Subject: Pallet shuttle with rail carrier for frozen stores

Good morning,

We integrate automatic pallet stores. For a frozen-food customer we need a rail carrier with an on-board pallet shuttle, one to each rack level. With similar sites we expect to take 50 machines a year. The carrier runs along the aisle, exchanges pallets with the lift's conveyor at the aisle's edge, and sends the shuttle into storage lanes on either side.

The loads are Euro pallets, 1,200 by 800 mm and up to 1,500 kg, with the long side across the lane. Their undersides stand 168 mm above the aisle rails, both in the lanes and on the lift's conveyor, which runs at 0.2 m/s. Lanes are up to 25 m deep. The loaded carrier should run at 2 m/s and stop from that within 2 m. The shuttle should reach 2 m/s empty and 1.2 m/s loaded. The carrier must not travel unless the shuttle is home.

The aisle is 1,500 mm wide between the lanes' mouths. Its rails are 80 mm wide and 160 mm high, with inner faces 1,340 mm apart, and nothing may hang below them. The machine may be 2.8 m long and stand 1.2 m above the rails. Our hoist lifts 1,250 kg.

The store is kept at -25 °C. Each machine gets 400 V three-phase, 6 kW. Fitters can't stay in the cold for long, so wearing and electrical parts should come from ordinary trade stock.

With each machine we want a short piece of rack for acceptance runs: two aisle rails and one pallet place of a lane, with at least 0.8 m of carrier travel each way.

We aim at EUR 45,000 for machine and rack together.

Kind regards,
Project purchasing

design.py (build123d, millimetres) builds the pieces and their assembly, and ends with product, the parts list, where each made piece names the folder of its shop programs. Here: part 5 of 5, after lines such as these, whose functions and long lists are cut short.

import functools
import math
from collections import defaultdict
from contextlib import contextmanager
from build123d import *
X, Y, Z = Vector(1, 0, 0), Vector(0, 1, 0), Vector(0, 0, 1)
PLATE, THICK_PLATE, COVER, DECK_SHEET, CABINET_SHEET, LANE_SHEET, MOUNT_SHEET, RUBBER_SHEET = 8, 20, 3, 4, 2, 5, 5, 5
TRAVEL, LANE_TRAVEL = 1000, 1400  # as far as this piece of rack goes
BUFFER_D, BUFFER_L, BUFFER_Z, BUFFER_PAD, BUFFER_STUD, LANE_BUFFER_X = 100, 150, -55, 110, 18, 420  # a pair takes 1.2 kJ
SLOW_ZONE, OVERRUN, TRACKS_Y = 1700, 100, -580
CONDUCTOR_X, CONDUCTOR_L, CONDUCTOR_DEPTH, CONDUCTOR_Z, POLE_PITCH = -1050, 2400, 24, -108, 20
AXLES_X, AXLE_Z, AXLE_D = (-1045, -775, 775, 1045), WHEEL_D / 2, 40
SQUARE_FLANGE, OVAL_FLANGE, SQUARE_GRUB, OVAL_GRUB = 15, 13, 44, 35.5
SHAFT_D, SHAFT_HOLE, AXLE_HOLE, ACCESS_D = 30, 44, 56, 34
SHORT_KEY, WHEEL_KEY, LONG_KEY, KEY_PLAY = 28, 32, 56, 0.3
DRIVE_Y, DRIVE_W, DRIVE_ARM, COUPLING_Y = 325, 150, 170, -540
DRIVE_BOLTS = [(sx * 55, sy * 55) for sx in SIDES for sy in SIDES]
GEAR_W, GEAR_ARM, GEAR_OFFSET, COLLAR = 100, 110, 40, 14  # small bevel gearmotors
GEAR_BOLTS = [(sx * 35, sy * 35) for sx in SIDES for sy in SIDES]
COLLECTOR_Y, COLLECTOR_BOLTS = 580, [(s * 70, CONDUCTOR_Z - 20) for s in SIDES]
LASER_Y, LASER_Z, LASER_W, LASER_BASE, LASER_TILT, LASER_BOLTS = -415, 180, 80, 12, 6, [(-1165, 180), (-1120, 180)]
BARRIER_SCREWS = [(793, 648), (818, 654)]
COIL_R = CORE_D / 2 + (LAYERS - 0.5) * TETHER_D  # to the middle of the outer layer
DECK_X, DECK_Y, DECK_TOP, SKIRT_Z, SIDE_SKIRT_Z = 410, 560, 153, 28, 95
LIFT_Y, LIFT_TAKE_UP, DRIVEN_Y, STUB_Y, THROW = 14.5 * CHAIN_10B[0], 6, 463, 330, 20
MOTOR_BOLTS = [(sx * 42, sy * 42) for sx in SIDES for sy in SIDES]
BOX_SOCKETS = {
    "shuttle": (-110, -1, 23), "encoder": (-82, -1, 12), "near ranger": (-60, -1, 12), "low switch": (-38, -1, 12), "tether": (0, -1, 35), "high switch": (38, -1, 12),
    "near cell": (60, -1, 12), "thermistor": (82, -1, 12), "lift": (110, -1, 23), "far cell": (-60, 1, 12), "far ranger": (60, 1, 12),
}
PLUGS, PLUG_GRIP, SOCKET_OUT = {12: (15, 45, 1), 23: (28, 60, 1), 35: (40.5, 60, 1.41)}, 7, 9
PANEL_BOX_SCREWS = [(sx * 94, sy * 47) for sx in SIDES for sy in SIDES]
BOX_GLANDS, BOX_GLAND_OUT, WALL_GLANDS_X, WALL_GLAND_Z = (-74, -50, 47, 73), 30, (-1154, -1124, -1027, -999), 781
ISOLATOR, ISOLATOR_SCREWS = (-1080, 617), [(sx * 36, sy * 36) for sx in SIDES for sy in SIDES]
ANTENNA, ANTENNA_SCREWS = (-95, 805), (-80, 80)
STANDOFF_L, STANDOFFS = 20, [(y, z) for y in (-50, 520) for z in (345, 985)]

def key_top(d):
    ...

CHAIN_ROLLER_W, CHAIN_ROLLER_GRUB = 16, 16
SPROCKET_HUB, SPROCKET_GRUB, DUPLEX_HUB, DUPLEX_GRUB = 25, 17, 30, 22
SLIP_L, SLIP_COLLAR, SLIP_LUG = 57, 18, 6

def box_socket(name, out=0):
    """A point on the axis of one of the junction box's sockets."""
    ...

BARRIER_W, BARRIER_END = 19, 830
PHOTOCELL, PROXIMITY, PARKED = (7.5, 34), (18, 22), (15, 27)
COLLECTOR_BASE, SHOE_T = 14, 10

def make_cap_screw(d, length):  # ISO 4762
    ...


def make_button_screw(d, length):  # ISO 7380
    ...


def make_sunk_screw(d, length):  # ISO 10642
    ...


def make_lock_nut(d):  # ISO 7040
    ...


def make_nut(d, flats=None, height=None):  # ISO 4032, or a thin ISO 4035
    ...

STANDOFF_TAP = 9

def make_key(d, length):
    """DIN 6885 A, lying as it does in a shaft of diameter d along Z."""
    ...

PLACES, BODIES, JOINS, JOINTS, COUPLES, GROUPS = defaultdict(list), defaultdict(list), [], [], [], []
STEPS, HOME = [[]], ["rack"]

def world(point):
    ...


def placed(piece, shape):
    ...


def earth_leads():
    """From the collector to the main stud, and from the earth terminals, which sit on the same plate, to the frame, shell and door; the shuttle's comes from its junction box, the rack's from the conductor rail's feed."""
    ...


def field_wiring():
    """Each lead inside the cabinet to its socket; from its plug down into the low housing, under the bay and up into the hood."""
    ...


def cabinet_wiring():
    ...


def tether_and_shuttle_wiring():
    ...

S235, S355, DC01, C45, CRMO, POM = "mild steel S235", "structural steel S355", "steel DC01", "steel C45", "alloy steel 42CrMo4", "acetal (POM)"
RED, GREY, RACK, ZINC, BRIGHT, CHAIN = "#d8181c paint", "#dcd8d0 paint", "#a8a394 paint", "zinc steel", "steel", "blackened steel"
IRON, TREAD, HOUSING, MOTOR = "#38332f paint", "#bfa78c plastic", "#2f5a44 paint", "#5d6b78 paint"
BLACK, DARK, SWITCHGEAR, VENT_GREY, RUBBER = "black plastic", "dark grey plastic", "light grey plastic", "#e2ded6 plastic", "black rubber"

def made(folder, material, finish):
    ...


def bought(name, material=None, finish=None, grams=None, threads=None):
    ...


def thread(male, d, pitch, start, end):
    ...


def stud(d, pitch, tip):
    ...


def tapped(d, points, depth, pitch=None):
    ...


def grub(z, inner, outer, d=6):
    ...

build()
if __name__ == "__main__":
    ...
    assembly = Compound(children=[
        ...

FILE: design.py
        *placed("Button screw M5x30", make_button_screw(5, 30)),  # Button screw M5x30
        *placed("Button screw M6x12", make_button_screw(6, 12)),  # Button screw M6x12
        *placed("Button screw M6x16", make_button_screw(6, 16)),  # Button screw M6x16
        *placed("Button screw M10x20", make_button_screw(10, 20)),  # Button screw M10x20
        *placed("Button screw M10x25", make_button_screw(10, 25)),  # Button screw M10x25
        *placed("Cap screw M4x30", make_cap_screw(4, 30)),  # Cap screw M4x30
        *placed("Cap screw M6x14", make_cap_screw(6, 14)),  # Cap screw M6x14
        *placed("Cap screw M6x16", make_cap_screw(6, 16)),  # Cap screw M6x16
        *placed("Cap screw M6x20", make_cap_screw(6, 20)),  # Cap screw M6x20
        *placed("Cap screw M8x10", make_cap_screw(8, 10)),  # Cap screw M8x10
        *placed("Cap screw M8x20", make_cap_screw(8, 20)),  # Cap screw M8x20
        *placed("Cap screw M10x25", make_cap_screw(10, 25)),  # Cap screw M10x25
        *placed("Key 8x7x28", make_key(SHAFT_D, SHORT_KEY)),  # Key 8x7x28
        *placed("Key 12x8x32", make_key(AXLE_D, WHEEL_KEY)),  # Key 12x8x32
        *placed("Key 8x7x56", make_key(SHAFT_D, LONG_KEY)),  # Key 8x7x56
        *placed("Key 12x8x28", make_key(AXLE_D, SHORT_KEY)),  # Key 12x8x28
        *placed("Key 12x8x56", make_key(AXLE_D, LONG_KEY)),  # Key 12x8x56
        *placed("Lock nut M4", make_lock_nut(4)),  # Lock nut M4
        *placed("Lock nut M5", make_lock_nut(5)),  # Lock nut M5
        *placed("Lock nut M6", make_lock_nut(6)),  # Lock nut M6
        *placed("Lock nut M10", make_lock_nut(10)),  # Lock nut M10
        *placed("Lock nut M14", make_lock_nut(14)),  # Lock nut M14
        *placed("Nut M6", make_nut(6)),  # Nut M6
        *placed("Sunk screw M4x8", make_sunk_screw(4, 8)),  # Sunk screw M4x8
        *placed("Sunk screw M4x16", make_sunk_screw(4, 16)),  # Sunk screw M4x16
        *placed("Sunk screw M6x20", make_sunk_screw(6, 20)),  # Sunk screw M6x20
        *placed("Sunk screw M8x16", make_sunk_screw(8, 16)),  # Sunk screw M8x16
        *placed("Sunk screw M8x20", make_sunk_screw(8, 20)),  # Sunk screw M8x20
        *placed("Sunk screw M10x30", make_sunk_screw(10, 30)),  # Sunk screw M10x30
    ])

    product = {
        "name": "Pallet shuttle with rail carrier",
        "yearly": 50,
        "pieces": {
            "Aisle rail": made("aisle_rail", S355, RACK),
            "Rail tie": made("rail_tie", S355, RACK),
            "Lane bearer": made("lane_bearer", S235, RACK),
            "Lane rail": made("lane_rail", S235, RACK),
            "Lane flare": made("lane_flare", S235, RACK),
            "Lane rib": made("lane_rib", S235, RACK),
            "Lane stop": made("lane_stop", S355, RACK),
            "Buffer pad": made("buffer_pad", S235, RACK),
            "Target post": made("target_post", S235, RACK),
            "Base plate": made("base_plate", S355, RED),
            "Belly beam": made("belly_beam", S355, RED),
            "Low side": made("low_side", S355, RED),
            "Tall side": made("tall_side", S355, RED),
            "Low bay wall": made("low_bay_wall", S355, RED),
            "Tall bay wall": made("tall_bay_wall", S355, RED),
            "Front frame": made("front_frame", S355, RED),
            "Rear frame": made("rear_frame", S355, RED),
            "Top frame": made("top_frame", S355, RED),
            "Ledge": made("ledge", S355, RED),
            "Eye pad": made("eye_pad", S355, RED),
            "Hood post": made("hood_post", S355, RED),
            "Brush lug": made("brush_lug", S355, RED),
            "Cross plate": made("cross_plate", S355, RED),
            "Torque lug": made("torque_lug", S355, RED),
            "Sheave lug": made("sheave_lug", S355, RED),
            "Fairlead bracket": made("fairlead_bracket", S235, RED),
            "Idler lug": made("idler_lug", S355, RED),
            "Collector plate": made("collector_plate", S355, RED),
            "Sensor plate": made("sensor_plate", S355, RED),
            "Laser lug": made("laser_lug", S355, RED),
            "Reel stand": made("reel_stand", S355, RED),
            "Lead stand": made("lead_stand", S355, RED),
            "Track plate": made("track_plate", S355, RED),
            "Chain guard": made("chain_guard", S355, RED),
            "Chain tube": made("chain_tube", S355, RED),
            "End plate": made("end_plate", S355, RED),
            "Jack lug": made("jack_lug", S355, RED),
            "Cable tray": made("cable_tray", S235, RED),
            "Front cover": made("front_cover", S235, RED),
            "Guard bracket": made("guard_bracket", S235, RED),
            "Guard bar": made("guard_bar", S235, RED),
            "Rear cover": made("rear_cover", S235, RED),
            "Hood": made("hood", S235, RED),
            "Lid": made("lid", S235, RED),
            "Plinth": made("plinth", DC01, RED),
            "Near reflector bracket": made("near_reflector_bracket", S235, ZINC),
            "Far reflector bracket": made("far_reflector_bracket", S235, ZINC),
            "Pin keeper": made("pin_keeper", S235, ZINC),
            "Tension block": made("tension_block", S235, ZINC),
            "Sweeper clamp": made("sweeper_clamp", S235, ZINC),
            "Long torque arm": made("long_torque_arm", S355, ZINC),
            "Short torque arm": made("short_torque_arm", S355, ZINC),
            "Idle axle": made("idle_axle", C45, BRIGHT),
            "Driven axle": made("driven_axle", C45, BRIGHT),
            "Conveyor shaft": made("conveyor_shaft", C45, BRIGHT),
            "Reel shaft": made("reel_shaft", C45, BRIGHT),
            "Shuttle axle": made("shuttle_axle", CRMO, BRIGHT),
            "Lift shaft": made("lift_shaft", CRMO, BRIGHT),
            "Eccentric": made("eccentric", CRMO, BRIGHT),
            "Stub pin": made("stub_pin", C45, ZINC),
            "Roller pin": made("roller_pin", C45, ZINC),
            "Idler pin": made("idler_pin", C45, ZINC),
            "Retaining disc": made("retaining_disc", C45, ZINC),
            "Hub cap": made("hub_cap", S235, IRON),
            "Wheel spacer": made("wheel_spacer", S235, ZINC),
            "Torque spacer": made("torque_spacer", C45, ZINC),
            "Sheave": made("sheave", POM, "white plastic"),
            "Skid": made("skid", POM, BLACK),
            "Cable slide": made("cable_slide", "HDPE", BLACK),
            "Bell mouth": made("bell_mouth", "PA12", "white plastic"),
            "Wear strip": made("wear_strip", "HDPE", "white plastic"),
            "Sweeper": made("sweeper", "rubber NBR", RUBBER),
            "Tray grommet": made("tray_grommet", "rubber EPDM", RUBBER),
            "Stand grommet": made("stand_grommet", "rubber EPDM", RUBBER),
            "Deck guide": made("deck_guide", "phosphor bronze", "bronze"),
            "Wide deck guide": made("wide_deck_guide", "phosphor bronze", "bronze"),
            "Reel flange": made("reel_flange", S235, RED),
            "Reel core": made("reel_core", S235, RED),
            "Reel hub": made("reel_hub", S235, RED),
            "Chassis pan": made("chassis_pan", S235, RED),
            "Right corner bracket": made("right_corner_bracket", S235, RED),
            "Left corner bracket": made("left_corner_bracket", S235, RED),
            "Deck": made("deck", S235, RED),
            "Hatch": made("hatch", S235, RED),
            "Hatch ledge": made("hatch_ledge", S235, RED),
            "Chassis cheek": made("chassis_cheek", S355, RED),
            "Lift wall": made("lift_wall", S355, RED),
            "Motor wall": made("motor_wall", S355, RED),
            "Chassis end": made("chassis_end", S355, RED),
            "Switch lug": made("switch_lug", S355, RED),
            "Cell lug": made("cell_lug", S355, RED),
            "Parked flag": made("parked_flag", S235, RED),
            "Deck beam": made("deck_beam", S355, RED),
            "Deck rib": made("deck_rib", S355, RED),
            "Cabinet shell": made("cabinet_shell", DC01, GREY),
            "Cabinet roof": made("cabinet_roof", DC01, GREY),
            "Cabinet floor": made("cabinet_floor", DC01, GREY),
            "Cabinet frame": made("cabinet_frame", DC01, GREY),
            "Door": made("door", DC01, GREY),
            "Rim upright": made("rim_upright", S235, GREY),
            "Rim rail": made("rim_rail", S235, GREY),
            "Mounting plate": made("mounting_plate", S235, ZINC),
            "Buffer": bought("cellular polyurethane buffer 100 x 150 with M12 stud", "foam", "#c9a45c plastic", 800, stud(12, 1.75, -BUFFER_STUD)),
            "End marker": bought("reflective marker strip 200 x 18, self-adhesive", "PVC", "white plastic", 5),
            "Slow-down strip": bought("reflective marker strip 1800 x 18, self-adhesive", "PVC", "white plastic", 45),
            "Target foil": bought("reflective foil 200 x 200, self-adhesive", "PVC", "white plastic", 50),
            "Conductor rail": bought("conductor rail 4-pole 400 V 60 A", "PVC", "yellow plastic", 4200),
            "Conductor bar": bought("conductor rail 4-pole 400 V 60 A", "copper", "copper", 350),
            "Mains feed": bought("end feed for the conductor rail, with mains inlet socket 400 V 32 A", "PA6", BLACK, 250),
            "End cap": bought("end cap for the conductor rail", "PA6", BLACK, 130),
            "Collector": bought("double current collector 4-pole 400 V 60 A", "PA6", BLACK, 650, [thread(False, 6, 1, (x, 0, z - CONDUCTOR_Z), (x, COLLECTOR_BASE, z - CONDUCTOR_Z)) for x, z in COLLECTOR_BOLTS]),
            "Collector shoe": bought("double current collector 4-pole 400 V 60 A", "copper", "copper", 60),
            "Reflector": bought("prism reflector 82", "acrylic", "white plastic", 40),
            "Rail brush": bought("lath brush 60 x 60 x 12, stiff polyamide bristles, drilled for M5", "PA6", BLACK, 40),
            "Lifting eye": bought("lifting eye bolt DIN 580 M16", "steel", RED, 290, stud(16, 2, -27)),
            "Wheel centre": bought("drive wheel 200 x 50, polyurethane on cast iron, through bore 40 H7 with keyway", "cast iron", IRON, 6200),
            "Wheel tyre": bought("drive wheel 200 x 50, polyurethane on cast iron, through bore 40 H7 with keyway", "TPU", TREAD, 300),
            "Runner centre": bought("drive wheel 125 x 50, polyurethane on steel, bore 25 H7", "steel", IRON, 2100),
            "Runner tyre": bought("drive wheel 125 x 50, polyurethane on steel, bore 25 H7", "TPU", TREAD, 180),
            "Idle runner centre": bought("wheel 125 x 50, polyurethane on steel, with ball bearings, bore 25", "steel", IRON, 1700),
            "Idle runner tyre": bought("wheel 125 x 50, polyurethane on steel, with ball bearings, bore 25", "TPU", TREAD, 180),
            "Idle runner race": bought("wheel 125 x 50, polyurethane on steel, with ball bearings, bore 25", "steel", BRIGHT, 260),
            "Square housing": bought("flange bearing unit UCF208", "cast iron", HOUSING, 1500),
            "Square insert": bought("flange bearing unit UCF208", "steel", BRIGHT, 400, grub(SQUARE_GRUB, AXLE_D / 2, 26.5, 8)),
            "Oval housing": bought("flange bearing unit UCFL206", "cast iron", HOUSING, 720),
            "Oval insert": bought("flange bearing unit UCFL206", "steel", BRIGHT, 200, grub(OVAL_GRUB, SHAFT_D / 2, 20.5)),
            "Lift roller": bought("track roller bearing NUTR2562", "steel", BRIGHT, 300),
            "Lift roller race": bought("track roller bearing NUTR2562", "steel", BRIGHT, 150),
            "Chain roller": bought("ball bearing CSB206 with cylindrical outer ring, 30 x 62", "steel", BRIGHT, 130),
            "Chain roller race": bought("ball bearing CSB206 with cylindrical outer ring, 30 x 62", "steel", BRIGHT, 130, grub(CHAIN_ROLLER_GRUB, SHAFT_D / 2, 20.5)),
            "Guide roller": bought("guide roller 80 x 26, polyurethane, with ball bearings, bore 17", "TPU", TREAD, 380),
            "Guide roller race": bought("guide roller 80 x 26, polyurethane, with ball bearings, bore 17", "steel", BRIGHT, 80),
            "Side roller": bought("guide roller 50 x 24, polyamide, with ball bearings, bore 17", "PA6", BLACK, 70),
            "Side roller race": bought("guide roller 50 x 24, polyamide, with ball bearings, bore 17", "steel", BRIGHT, 80),
            "Idler": bought("idler sprocket 10B-2, 13 teeth, with ball bearings, bore 17", "steel", CHAIN, 420),
            "Idler race": bought("idler sprocket 10B-2, 13 teeth, with ball bearings, bore 17", "steel", BRIGHT, 80),
            "Coupling idler": bought("idler sprocket 10B-1, 13 teeth, with ball bearings, bore 17", "steel", CHAIN, 240),
            "Coupling idler race": bought("idler sprocket 10B-1, 13 teeth, with ball bearings, bore 17", "steel", BRIGHT, 80),
            "Shuttle idler": bought("idler sprocket 08B-1, 13 teeth, with ball bearings, bore 17", "steel", CHAIN, 150),
            "Shuttle idler race": bought("idler sprocket 08B-1, 13 teeth, with ball bearings, bore 17", "steel", BRIGHT, 80),
            "Coupling sprocket": bought("sprocket 10B-1, 20 teeth, bore 40 H7", "steel", BRIGHT, 850, grub(SPROCKET_GRUB, key_top(AXLE_D) + KEY_PLAY, 35)),
            "Conveyor sprocket": bought("sprocket 10B-2, 17 teeth, bore 30 H7", "steel", BRIGHT, 1100, grub(DUPLEX_GRUB, key_top(SHAFT_D) + KEY_PLAY, 30)),
            "Lift sprocket": bought("sprocket 10B-1, 17 teeth, bore 30 H7", "steel", BRIGHT, 660, grub(SPROCKET_GRUB, key_top(SHAFT_D) + KEY_PLAY, 30)),
            "Shuttle sprocket": bought("sprocket 08B-1, 17 teeth, bore 30 H7", "steel", BRIGHT, 380, grub(SPROCKET_GRUB, key_top(SHAFT_D) + KEY_PLAY, 26)),
            "Conveyor chain": bought("roller chain 10B-2, straight plates", "steel", CHAIN, 6300),
            "Coupling chain": bought("roller chain 10B-1, 56 links", "steel", CHAIN, 830),
            "Short lift chain": bought("roller chain 10B-1, 34 links", "steel", CHAIN, 500),
            "Long lift chain": bought("roller chain 10B-1, 58 links", "steel", CHAIN, 860),
            "Short shuttle chain": bought("roller chain 08B-1, 76 links", "steel", CHAIN, 670),
            "Long shuttle chain": bought("roller chain 08B-1, 106 links", "steel", CHAIN, 930),
            "Travel gearmotor": bought("bevel-helical geared brake motor 4 kW 400 V, 7.5:1, hollow shaft 40, with encoder", "cast iron", MOTOR, 56000, tapped(10, DRIVE_BOLTS, 20)),
            "Travel output": bought("bevel-helical geared brake motor 4 kW 400 V, 7.5:1, hollow shaft 40, with encoder", "steel", BRIGHT, 2000, grub(DRIVE_W + COLLAR / 2 - 1, key_top(AXLE_D) + KEY_PLAY, 30)),
            "Conveyor gearmotor": bought("bevel-helical geared brake motor 0.75 kW 400 V, 32:1, hollow shaft 30", "aluminium", MOTOR, 18000, tapped(8, GEAR_BOLTS, 16)),
            "Conveyor output": bought("bevel-helical geared brake motor 0.75 kW 400 V, 32:1, hollow shaft 30", "steel", BRIGHT, 1100, grub(GEAR_W + COLLAR / 2 - 1, key_top(SHAFT_D) + KEY_PLAY, 25)),
            "Reel gearmotor": bought("bevel-helical geared brake motor 0.37 kW 400 V, 12.5:1, hollow shaft 30, with encoder", "aluminium", MOTOR, 14000, tapped(8, GEAR_BOLTS, 16)),
            "Reel output": bought("bevel-helical geared brake motor 0.37 kW 400 V, 12.5:1, hollow shaft 30, with encoder", "steel", BRIGHT, 1100, grub(GEAR_W + COLLAR / 2 - 1, key_top(SHAFT_D) + KEY_PLAY, 25)),
            "Shuttle gearmotor": bought("planetary synchronous geared brake motor 1.5 kW 400 V, 9:1, with encoder", "aluminium", "black paint", 14000, tapped(8, MOTOR_BOLTS, -18)),
            "Shuttle output": bought("planetary synchronous geared brake motor 1.5 kW 400 V, 9:1, with encoder", "steel", BRIGHT, 900),
            "Lift gearmotor": bought("planetary synchronous geared brake motor 0.75 kW 400 V, 95:1", "aluminium", "black paint", 14500, tapped(8, MOTOR_BOLTS, -18)),
            "Lift output": bought("planetary synchronous geared brake motor 0.75 kW 400 V, 95:1", "steel", BRIGHT, 900),
            "Rubber bush": bought("rubber-metal bush 10 x 30 x 20", "rubber", RUBBER, 40),
            "Tether coil": bought("reeling cable PUR 12 mm, 18 x 0.75, 34 m wound", "TPU", "orange plastic", 7800),
            "Slip ring": bought("through-bore slip ring 400 V 10 A, 8 power and 10 signal ways", "aluminium", "aluminium", 900),
            "Slip ring rotor": bought("through-bore slip ring 400 V 10 A, 8 power and 10 signal ways", "aluminium", BLACK, 500, [thread(False, 6, 1, (SHAFT_D / 2, 0, SLIP_L + SLIP_COLLAR / 2), (40, 0, SLIP_L + SLIP_COLLAR / 2))]),
            "Junction box": bought("terminal box IP65 with sensor module and keyed M12, M23 and MIL-DTL-5015 sockets", "aluminium", "grey paint", 1600, [thread(True, d, PLUGS[d][2], box_socket(name), box_socket(name, SOCKET_OUT)) for name, (_, _, d) in BOX_SOCKETS.items()]),
            "Lane ranger": bought("two-beam laser distance sensor 24 V 2 W", "PC", BLACK, 200),
            "Aisle laser": bought("laser distance meter 24 V 5 W, 200 m, on its aligning base", "aluminium", "black paint", 1100, [thread(False, 6, 1, (x, 0, 0), (x, -9, 0)) for x, _ in LASER_BOLTS]),
            "Light barrier": bought("retro-reflective light barrier 24 V 1 W", "PC", BLACK, 130, [thread(False, 5, 0.8, (x, -BARRIER_W / 2, z), (x, BARRIER_W / 2, z)) for x, z in BARRIER_SCREWS]),
            "Photocell": bought("photoelectric sensor M18 24 V 0.5 W", "brass", "nickel", 60, stud(18, 1, -PHOTOCELL[0])),
            "Proximity switch": bought("inductive sensor M12 24 V 0.3 W", "brass", "nickel", 30, stud(12, 1, -PROXIMITY[0])),
            "Parked sensor": bought("inductive safety sensor M18 24 V 0.5 W, range 8", "brass", "nickel", 70, stud(18, 1, -PARKED[0])),
            "Signal socket": bought("panel socket M12 x 1, keyed, 60 V 4 A", "brass", "nickel", 15, stud(12, 1, -COVER - SOCKET_OUT)),
            "Power socket": bought("panel socket M23 x 1, keyed, 630 V 30 A, with earth contact", "brass", "nickel", 60, stud(23, 1, -COVER - SOCKET_OUT)),
            "Signal plug": bought("cable plug M12 x 1, keyed, 60 V 4 A", "brass", "nickel", 20, tapped(12, [(0, 0)], PLUG_GRIP, 1)),
            "Power plug": bought("cable plug M23 x 1, keyed, 630 V 30 A, with earth contact", "brass", "nickel", 110, tapped(23, [(0, 0)], PLUG_GRIP, 1)),
            "Tether plug": bought("cable plug MIL-DTL-5015 22-14, keyed, 19 contacts, 500 V 13 A", "aluminium", "nickel", 110, tapped(35, [(0, 0)], PLUG_GRIP, PLUGS[35][2])),
            "Door seal": bought("hollow door seal 12 x 6, closing force 0.3 N a cm", "rubber EPDM", RUBBER, 110),
            "Hinge pin": bought("weld-on lift-off hinge 80", "mild steel S235", GREY, 50),
            "Hinge socket": bought("weld-on lift-off hinge 80", "mild steel S235", GREY, 35),
            "Door lock": bought("quarter-turn lock, snap-in, with gasket and detent", "PA6", "#2a2d55 plastic", 8),
            "Lock cam": bought("quarter-turn lock, snap-in, with gasket and detent", "steel", ZINC, 15),
            "Outlet vent": bought("outlet filter 240 x 240", "ABS", VENT_GREY, 450),
            "Filter fan": bought("filter fan 240 x 240, 24 V 12 W", "ABS", VENT_GREY, 1300),
            "DIN rail": bought("mounting rail EN 60715 35 x 7.5", "steel", ZINC, 210),
            "Breaker": bought("circuit breaker 3-pole 400 V 16 A", "PC", SWITCHGEAR, 380),
            "Control breaker": bought("circuit breaker 3-pole 400 V 4 A", "PC", SWITCHGEAR, 380),
            "Contactor": bought("safety contactor 400 V 25 A, coil 24 V", "PC", DARK, 580),
            "Power supply": bought("power supply 400 V to 24 V 10 A", "aluminium", "aluminium", 1000),
            "Controller": bought("programmable controller 24 V 20 W with input and output modules", "PC", DARK, 900),
            "Safety relay": bought("configurable safety relay 24 V, two channels, with speed monitor", "PC", "yellow plastic", 350),
            "Radio client": bought("WLAN client 24 V 6 W", "PC", DARK, 500),
            "Terminal strip": bought("terminal strip, 80 ways of 5 mm", "PC", SWITCHGEAR, 800),
            "Heater": bought("cabinet fan heater 400 V 300 W with thermostat and thermal fuse", "aluminium", "aluminium", 450),
            "Circuit protector": bought("electronic circuit protector 24 V, 4 channels of 2 to 4 A", "PC", SWITCHGEAR, 200),
            "Link fuses": bought("fuse block 1000 V DC, 8 poles, with fuses 10 x 38 gR 4 to 10 A", "PC", SWITCHGEAR, 650),
            "Brake resistor": bought("brake resistor 75 ohm 400 W with thermal switch", "aluminium", "aluminium", 1200),
            "Conveyor inverter": bought("frequency inverter 400 V 0.75 kW with fan, brake output and safe torque off", "PC", DARK, 1700),
            "Reel inverter": bought("frequency inverter 400 V 0.55 kW with fan, brake output and safe torque off", "PC", DARK, 1700),
            "Shuttle inverter": bought("frequency inverter 400 V 2.2 kW with fan, brake output and safe torque off", "PC", DARK, 1900),
            "Lift inverter": bought("frequency inverter 400 V 1.1 kW with fan, brake output and safe torque off", "PC", DARK, 1700),
            "Travel inverter": bought("frequency inverter 400 V 5.5 kW with fan, brake output and safe torque off", "PC", DARK, 3400),
            "Panel box": bought("connection box for a hand-held panel, 24 V", "aluminium", "#6d737b paint", 900, [thread(False, 16, 1.5, (u, -55, BOX_GLAND_OUT), (u, -46, BOX_GLAND_OUT)) for u in BOX_GLANDS] + tapped(4, PANEL_BOX_SCREWS, 10)),
            "Box gland": bought("polyamide cable gland M16 x 1.5", "PA6", BLACK, 8, stud(16, 1.5, -8)),
            "Wall gland": bought("brass cable gland M12 x 1.5", "brass", "nickel", 12, stud(12, 1.5, -8)),
            "Gland nut": bought("gland lock nut M12 x 1.5", "brass", "nickel", 2, tapped(12, [(0, 0)], 3, 1.5)),
            "Cable clip": bought("cable tie mount 19 x 19, self-adhesive, with its tie", "PA6", "white plastic", 1),
            "Cable marker": bought("cable marker tag, clipped on", "PVC", "yellow plastic", 1),
            "Socket cap": bought("protective cap on a cord", "PA6", BLACK, 6),
            "Isolator body": bought("main switch 3-pole 400 V 63 A, lockable", "PC", SWITCHGEAR, 350, tapped(4, ISOLATOR_SCREWS, -10)),
            "Isolator plate": bought("main switch 3-pole 400 V 63 A, lockable", "PC", "#f2c200 plastic", 40),
            "Isolator handle": bought("main switch 3-pole 400 V 63 A, lockable", "PC", "#d0161e plastic", 60),
            "Key switch": bought("key switch 22 mm 24 V", "PA6", BLACK, 60, stud(22, 1, -14)),
            "Stop button": bought("emergency stop button 22 mm 24 V, two channels", "PA6", "#d0161e plastic", 60, stud(22, 1, -14)),
            "Ring nut": bought("ring nut M22 x 1", "PA6", BLACK, 3, tapped(22, [(0, 0)], 6, 1)),
            "Service socket": bought("panel service socket", "PA6", VENT_GREY, 60),
            "Service cap": bought("dust cap for the service socket", "PA6", "#23367a plastic", 12),
            "Antenna": bought("WLAN panel antenna", "ASA", "white plastic", 200, tapped(4, [(0, z) for z in ANTENNA_SCREWS], 10)),
            "Set screw M6x8": bought("ISO4026 M6x8"),
            "Set screw M8x8": bought("ISO4026 M8x8"),
            "Washer": bought("ISO7089 M4", finish=ZINC),
            "Weld stud": bought("weld stud ISO 13918 PT M6 x 12, for the earth lead", "mild steel S235", "copper", 3, [thread(True, 6, 1, (0, 0, 1), (0, 0, 12))]),
            "Tether bush": bought("split strain relief grommet for a 12 mm cable", "rubber", RUBBER, 3),
            "Beam grommet": bought("split cable grommet 20 x 5", "rubber", RUBBER, 8),
            "Rib grommet": bought("split cable grommet 16 x 5", "rubber", RUBBER, 3),
            "Lock washer": bought("serrated lock washer DIN 6798 A 6.4", "steel", ZINC),
            "Earth lug": bought("ring lug DIN 46234, M6, for the earth lead", "copper", "tin"),
            "Standoff": bought("weld stud with inside thread ISO 13918 ID M6, 10 x 20", "mild steel S235", GREY, 10, [thread(False, 6, 1, (0, 0, STANDOFF_L), (0, 0, STANDOFF_L - STANDOFF_TAP))]),
            "Spring pin": bought("slotted spring pin ISO 8752 8 x 60", "spring steel", CHAIN, 14),
            "Locating pin": bought("slotted spring pin ISO 8752 6 x 20", "spring steel", CHAIN, 3),
            "Bolt M6x16": {"bought": "ISO4017 M6x16", "finish": ZINC},
            "Bolt M6x35": {"bought": "ISO4017 M6x35", "finish": ZINC},
            "Bolt M8x16": {"bought": "ISO4017 M8x16", "finish": ZINC},
            "Bolt M8x20": {"bought": "ISO4017 M8x20", "finish": ZINC},
            "Bolt M8x40": {"bought": "ISO4017 M8x40", "finish": ZINC},
            "Bolt M10x25": {"bought": "ISO4017 M10x25", "finish": ZINC},
            "Bolt M10x35": {"bought": "ISO4017 M10x35", "finish": ZINC},
            "Bolt M10x45": {"bought": "ISO4017 M10x45", "finish": ZINC},
            "Bolt M10x50": {"bought": "ISO4017 M10x50", "finish": ZINC},
            "Bolt M10x80": {"bought": "ISO4017 M10x80", "finish": ZINC},
            "Bolt M14x40": {"bought": "ISO4017 M14x40", "finish": ZINC},
            "Bolt M14x45": {"bought": "ISO4017 M14x45", "finish": ZINC},
            "Button screw M4x8": {"bought": "ISO7380 M4x8", "finish": ZINC},
            "Button screw M4x10": {"bought": "ISO7380 M4x10", "finish": ZINC},
            "Button screw M4x12": {"bought": "ISO7380 M4x12", "finish": ZINC},
            "Button screw M4x16": {"bought": "ISO7380 M4x16", "finish": ZINC},
            "Button screw M5x6": {"bought": "ISO7380 M5x6", "finish": ZINC},
            "Button screw M5x8": {"bought": "ISO7380 M5x8", "finish": ZINC},
            "Button screw M5x10": {"bought": "ISO7380 M5x10", "finish": ZINC},
            "Button screw M5x20": {"bought": "ISO7380 M5x20", "finish": ZINC},
            "Button screw M5x30": {"bought": "ISO7380 M5x30", "finish": ZINC},
            "Button screw M6x12": {"bought": "ISO7380 M6x12", "finish": ZINC},
            "Button screw M6x16": {"bought": "ISO7380 M6x16", "finish": ZINC},
            "Button screw M10x20": {"bought": "ISO7380 M10x20", "finish": ZINC},
            "Button screw M10x25": {"bought": "ISO7380 M10x25", "finish": ZINC},
            "Cap screw M4x30": {"bought": "ISO4762 M4x30", "finish": ZINC},
            "Cap screw M6x14": {"bought": "ISO4762 M6x14", "finish": ZINC},
            "Cap screw M6x16": {"bought": "ISO4762 M6x16", "finish": ZINC},

            "Cap screw M6x20": {"bought": "ISO4762 M6x20", "finish": ZINC},
            "Cap screw M8x10": {"bought": "ISO4762 M8x10", "finish": ZINC},
            "Cap screw M8x20": {"bought": "ISO4762 M8x20", "finish": ZINC},
            "Cap screw M10x25": {"bought": "ISO4762 M10x25", "finish": ZINC},
            "Key 8x7x28": bought("parallel key DIN 6885 A 8x7x28", "steel", BRIGHT),
            "Key 12x8x32": bought("parallel key DIN 6885 A 12x8x32", "steel", BRIGHT),
            "Key 8x7x56": bought("parallel key DIN 6885 A 8x7x56", "steel", BRIGHT),
            "Key 12x8x28": bought("parallel key DIN 6885 A 12x8x28", "steel", BRIGHT),
            "Key 12x8x56": bought("parallel key DIN 6885 A 12x8x56", "steel", BRIGHT),
            "Lock nut M4": {"bought": "ISO10511 M4", "finish": ZINC},
            "Lock nut M5": {"bought": "ISO7040 M5", "finish": ZINC},
            "Lock nut M6": {"bought": "ISO7040 M6", "finish": ZINC},
            "Lock nut M10": {"bought": "ISO7040 M10", "finish": ZINC},
            "Lock nut M14": {"bought": "ISO7040 M14", "finish": ZINC},
            "Nut M6": {"bought": "ISO4032 M6", "finish": ZINC},
            "Sunk screw M4x8": {"bought": "ISO10642 M4x8", "finish": ZINC},
            "Sunk screw M4x16": {"bought": "ISO10642 M4x16", "finish": ZINC},
            "Sunk screw M6x20": {"bought": "ISO10642 M6x20", "finish": ZINC},
            "Sunk screw M8x16": {"bought": "ISO10642 M8x16", "finish": ZINC},
            "Sunk screw M8x20": {"bought": "ISO10642 M8x20", "finish": ZINC},
            "Sunk screw M10x30": {"bought": "ISO10642 M10x30", "finish": ZINC},
        },
        "bodies": dict(BODIES),
        "joins": JOINS,
        "joints": [
            # The carrier runs the whole aisle, however long; the range is that of the rails drawn
            {"name": "travel", "type": "slide", "on": "rack", "moves": "carrier", "at": world((0, 0, 0)), "axis": list(X), "range": [-TRAVEL, TRAVEL], "lifts_off": True},
            # The shuttle leaves to either side, on its tether, as far as the reel's 34 m less two turns; one pallet place of the far lane is drawn
            {"name": "shuttle", "type": "slide", "on": "carrier", "moves": "shuttle", "at": world((0, 0, 0)), "axis": list(Y), "range": [-LANE_TRAVEL, LANE_TRAVEL], "lifts_off": True, "comes_out": True},
            {"name": "deck", "type": "slide", "on": "shuttle", "moves": "deck", "at": world((0, 0, DECK_TOP)), "axis": list(Z), "range": [0, 2 * THROW], "lifts_off": True},
            *JOINTS,
        ],
        "stops": [
            {"joint": "travel", "at": -TRAVEL, "between": ["Front cover-1", "Buffer-1"]},
            {"joint": "travel", "at": TRAVEL, "between": ["Rear cover-1", "Buffer-3"]},
            {"joint": "shuttle", "at": LANE_TRAVEL, "between": ["Sweeper clamp-1", "Buffer-5"]},
        ],
        "couples": COUPLES,
        "followers": [{"joint": "deck", "between": ["Deck beam-1", "Lift roller-3"], "toward": -1}],
        "drives": [
            {"joint": "travel", "by": ["Travel gearmotor-1", "Travel output-1"], "rated": 1900, "peak": 3400, "speed": 2000, "brake": True},
            {"joint": "conveyor", "by": ["Conveyor gearmotor-1", "Conveyor output-1"], "rated": 140, "peak": 250, "speed": 265, "brake": True},
            {"joint": "shuttle", "by": ["Shuttle gearmotor-1", "Shuttle output-1"], "rated": 700, "peak": 1900, "speed": 2000, "brake": True},
            {"joint": "lift", "by": ["Lift gearmotor-1", "Lift output-1"], "rated": 400, "peak": 600, "speed": 90, "brake": True},
            {"joint": "reel", "by": ["Reel gearmotor-1", "Reel output-1"], "rated": 30, "peak": 54, "speed": 660, "brake": True},
        ],
        "tools": [{"on": "Deck-1", "at": world((0, 0, DECK_TOP)), "payload_kg": 1500}],
        "carries": [{"on": ["Deck-1"], "newtons": 14715}],
        # 400 V three-phase: mains feed, the conductor rail's bars, the collector's shoes, main switch. The 16 A breaker feeds two safety contactors in series and the travel inverter,
        #   the 4 A control breaker the 24 V supply and the heater.
        # 560 V DC link: from the travel inverter through a pair of link fuses each to the other four, so that lowering and braking on any axis go to the brake resistor.
        # 24 V, 10 A, through the circuit protector: safety relay and brakes 4 A; by the terminal strip controller, radio and panel box 2 A, fan and sensors 2 A, tether 2 A.
        # Earth: the lowest bar, its shoe, main stud; from there cabinet, door and frame by their own leads, the motors and the shuttle by their cables' earth cores.
        # Travel motor 8.5 A and brake: travel inverter, lead "travel"; its encoder: lead "encoder". Brake resistor: travel inverter, lead "resistor".
        # Conveyor motor 1.9 A and brake: conveyor inverter, lead "conveyor". Reel motor 1.1 A and brake: reel inverter, lead "reel"; its encoder: lead "reel encoder".
        # Shuttle motor 3.4 A, lift motor 1.9 A and their brakes: their inverters, leads "shuttle" and "lift", slip ring, tether, junction box.
        # Shuttle encoder, lane rangers, dead-centre switches: sensor module in the junction box, tether, slip ring, lead "tether signals", controller.
        # Aisle laser, light barriers, key switch, fan: terminal strip, controller.
        # Safety relay: the roof's stop button and the panel box's two green leads directly; by the terminal strip the hood's stop button, the resistor's thermal switch,
        #   both parked sensors (no travel unless both see their flags).
        #   It drops both contactors and, by the yellow leads, each inverter's torque and the brakes' 24 V; the brakes then close by their springs.
        # Beyond the collector's single cores each lead is one cable with all its cores; the plugs at sensors and motors, ferrules and most cable ties are left off
        "cables": earth_leads() + field_wiring() + cabinet_wiring() + tether_and_shuttle_wiring(),
        "order": GROUPS + STEPS[0],
        "show": [
            {"move": {"travel": 1.5 * OVERRUN - TRAVEL}, "seconds": 1},
            {"move": {"conveyor": 360}, "seconds": 1},
            {"move": {"travel": 0}, "seconds": 1},
            {"move": {"lift": 180}, "seconds": 0.7},
            {"move": {"shuttle": LANE_TRAVEL, "reel": -round(math.degrees(LANE_TRAVEL / COIL_R))}, "seconds": 1.3},
            {"move": {"lift": 0}, "seconds": 0.7},
            {"move": {"shuttle": 0, "reel": 0}, "seconds": 1.3},
        ],
        "spec": {
            "grams": 1370000, "volts": 400, "watts": 6000, "hot": {"Heater-1": 80, "Brake resistor-1": 170},
            "work": [{"drive": "lift", "by": "motor", "out": "deck", "travel": 2 * THROW, "newtons": 14715, "rated": 400000}],
        },
    }
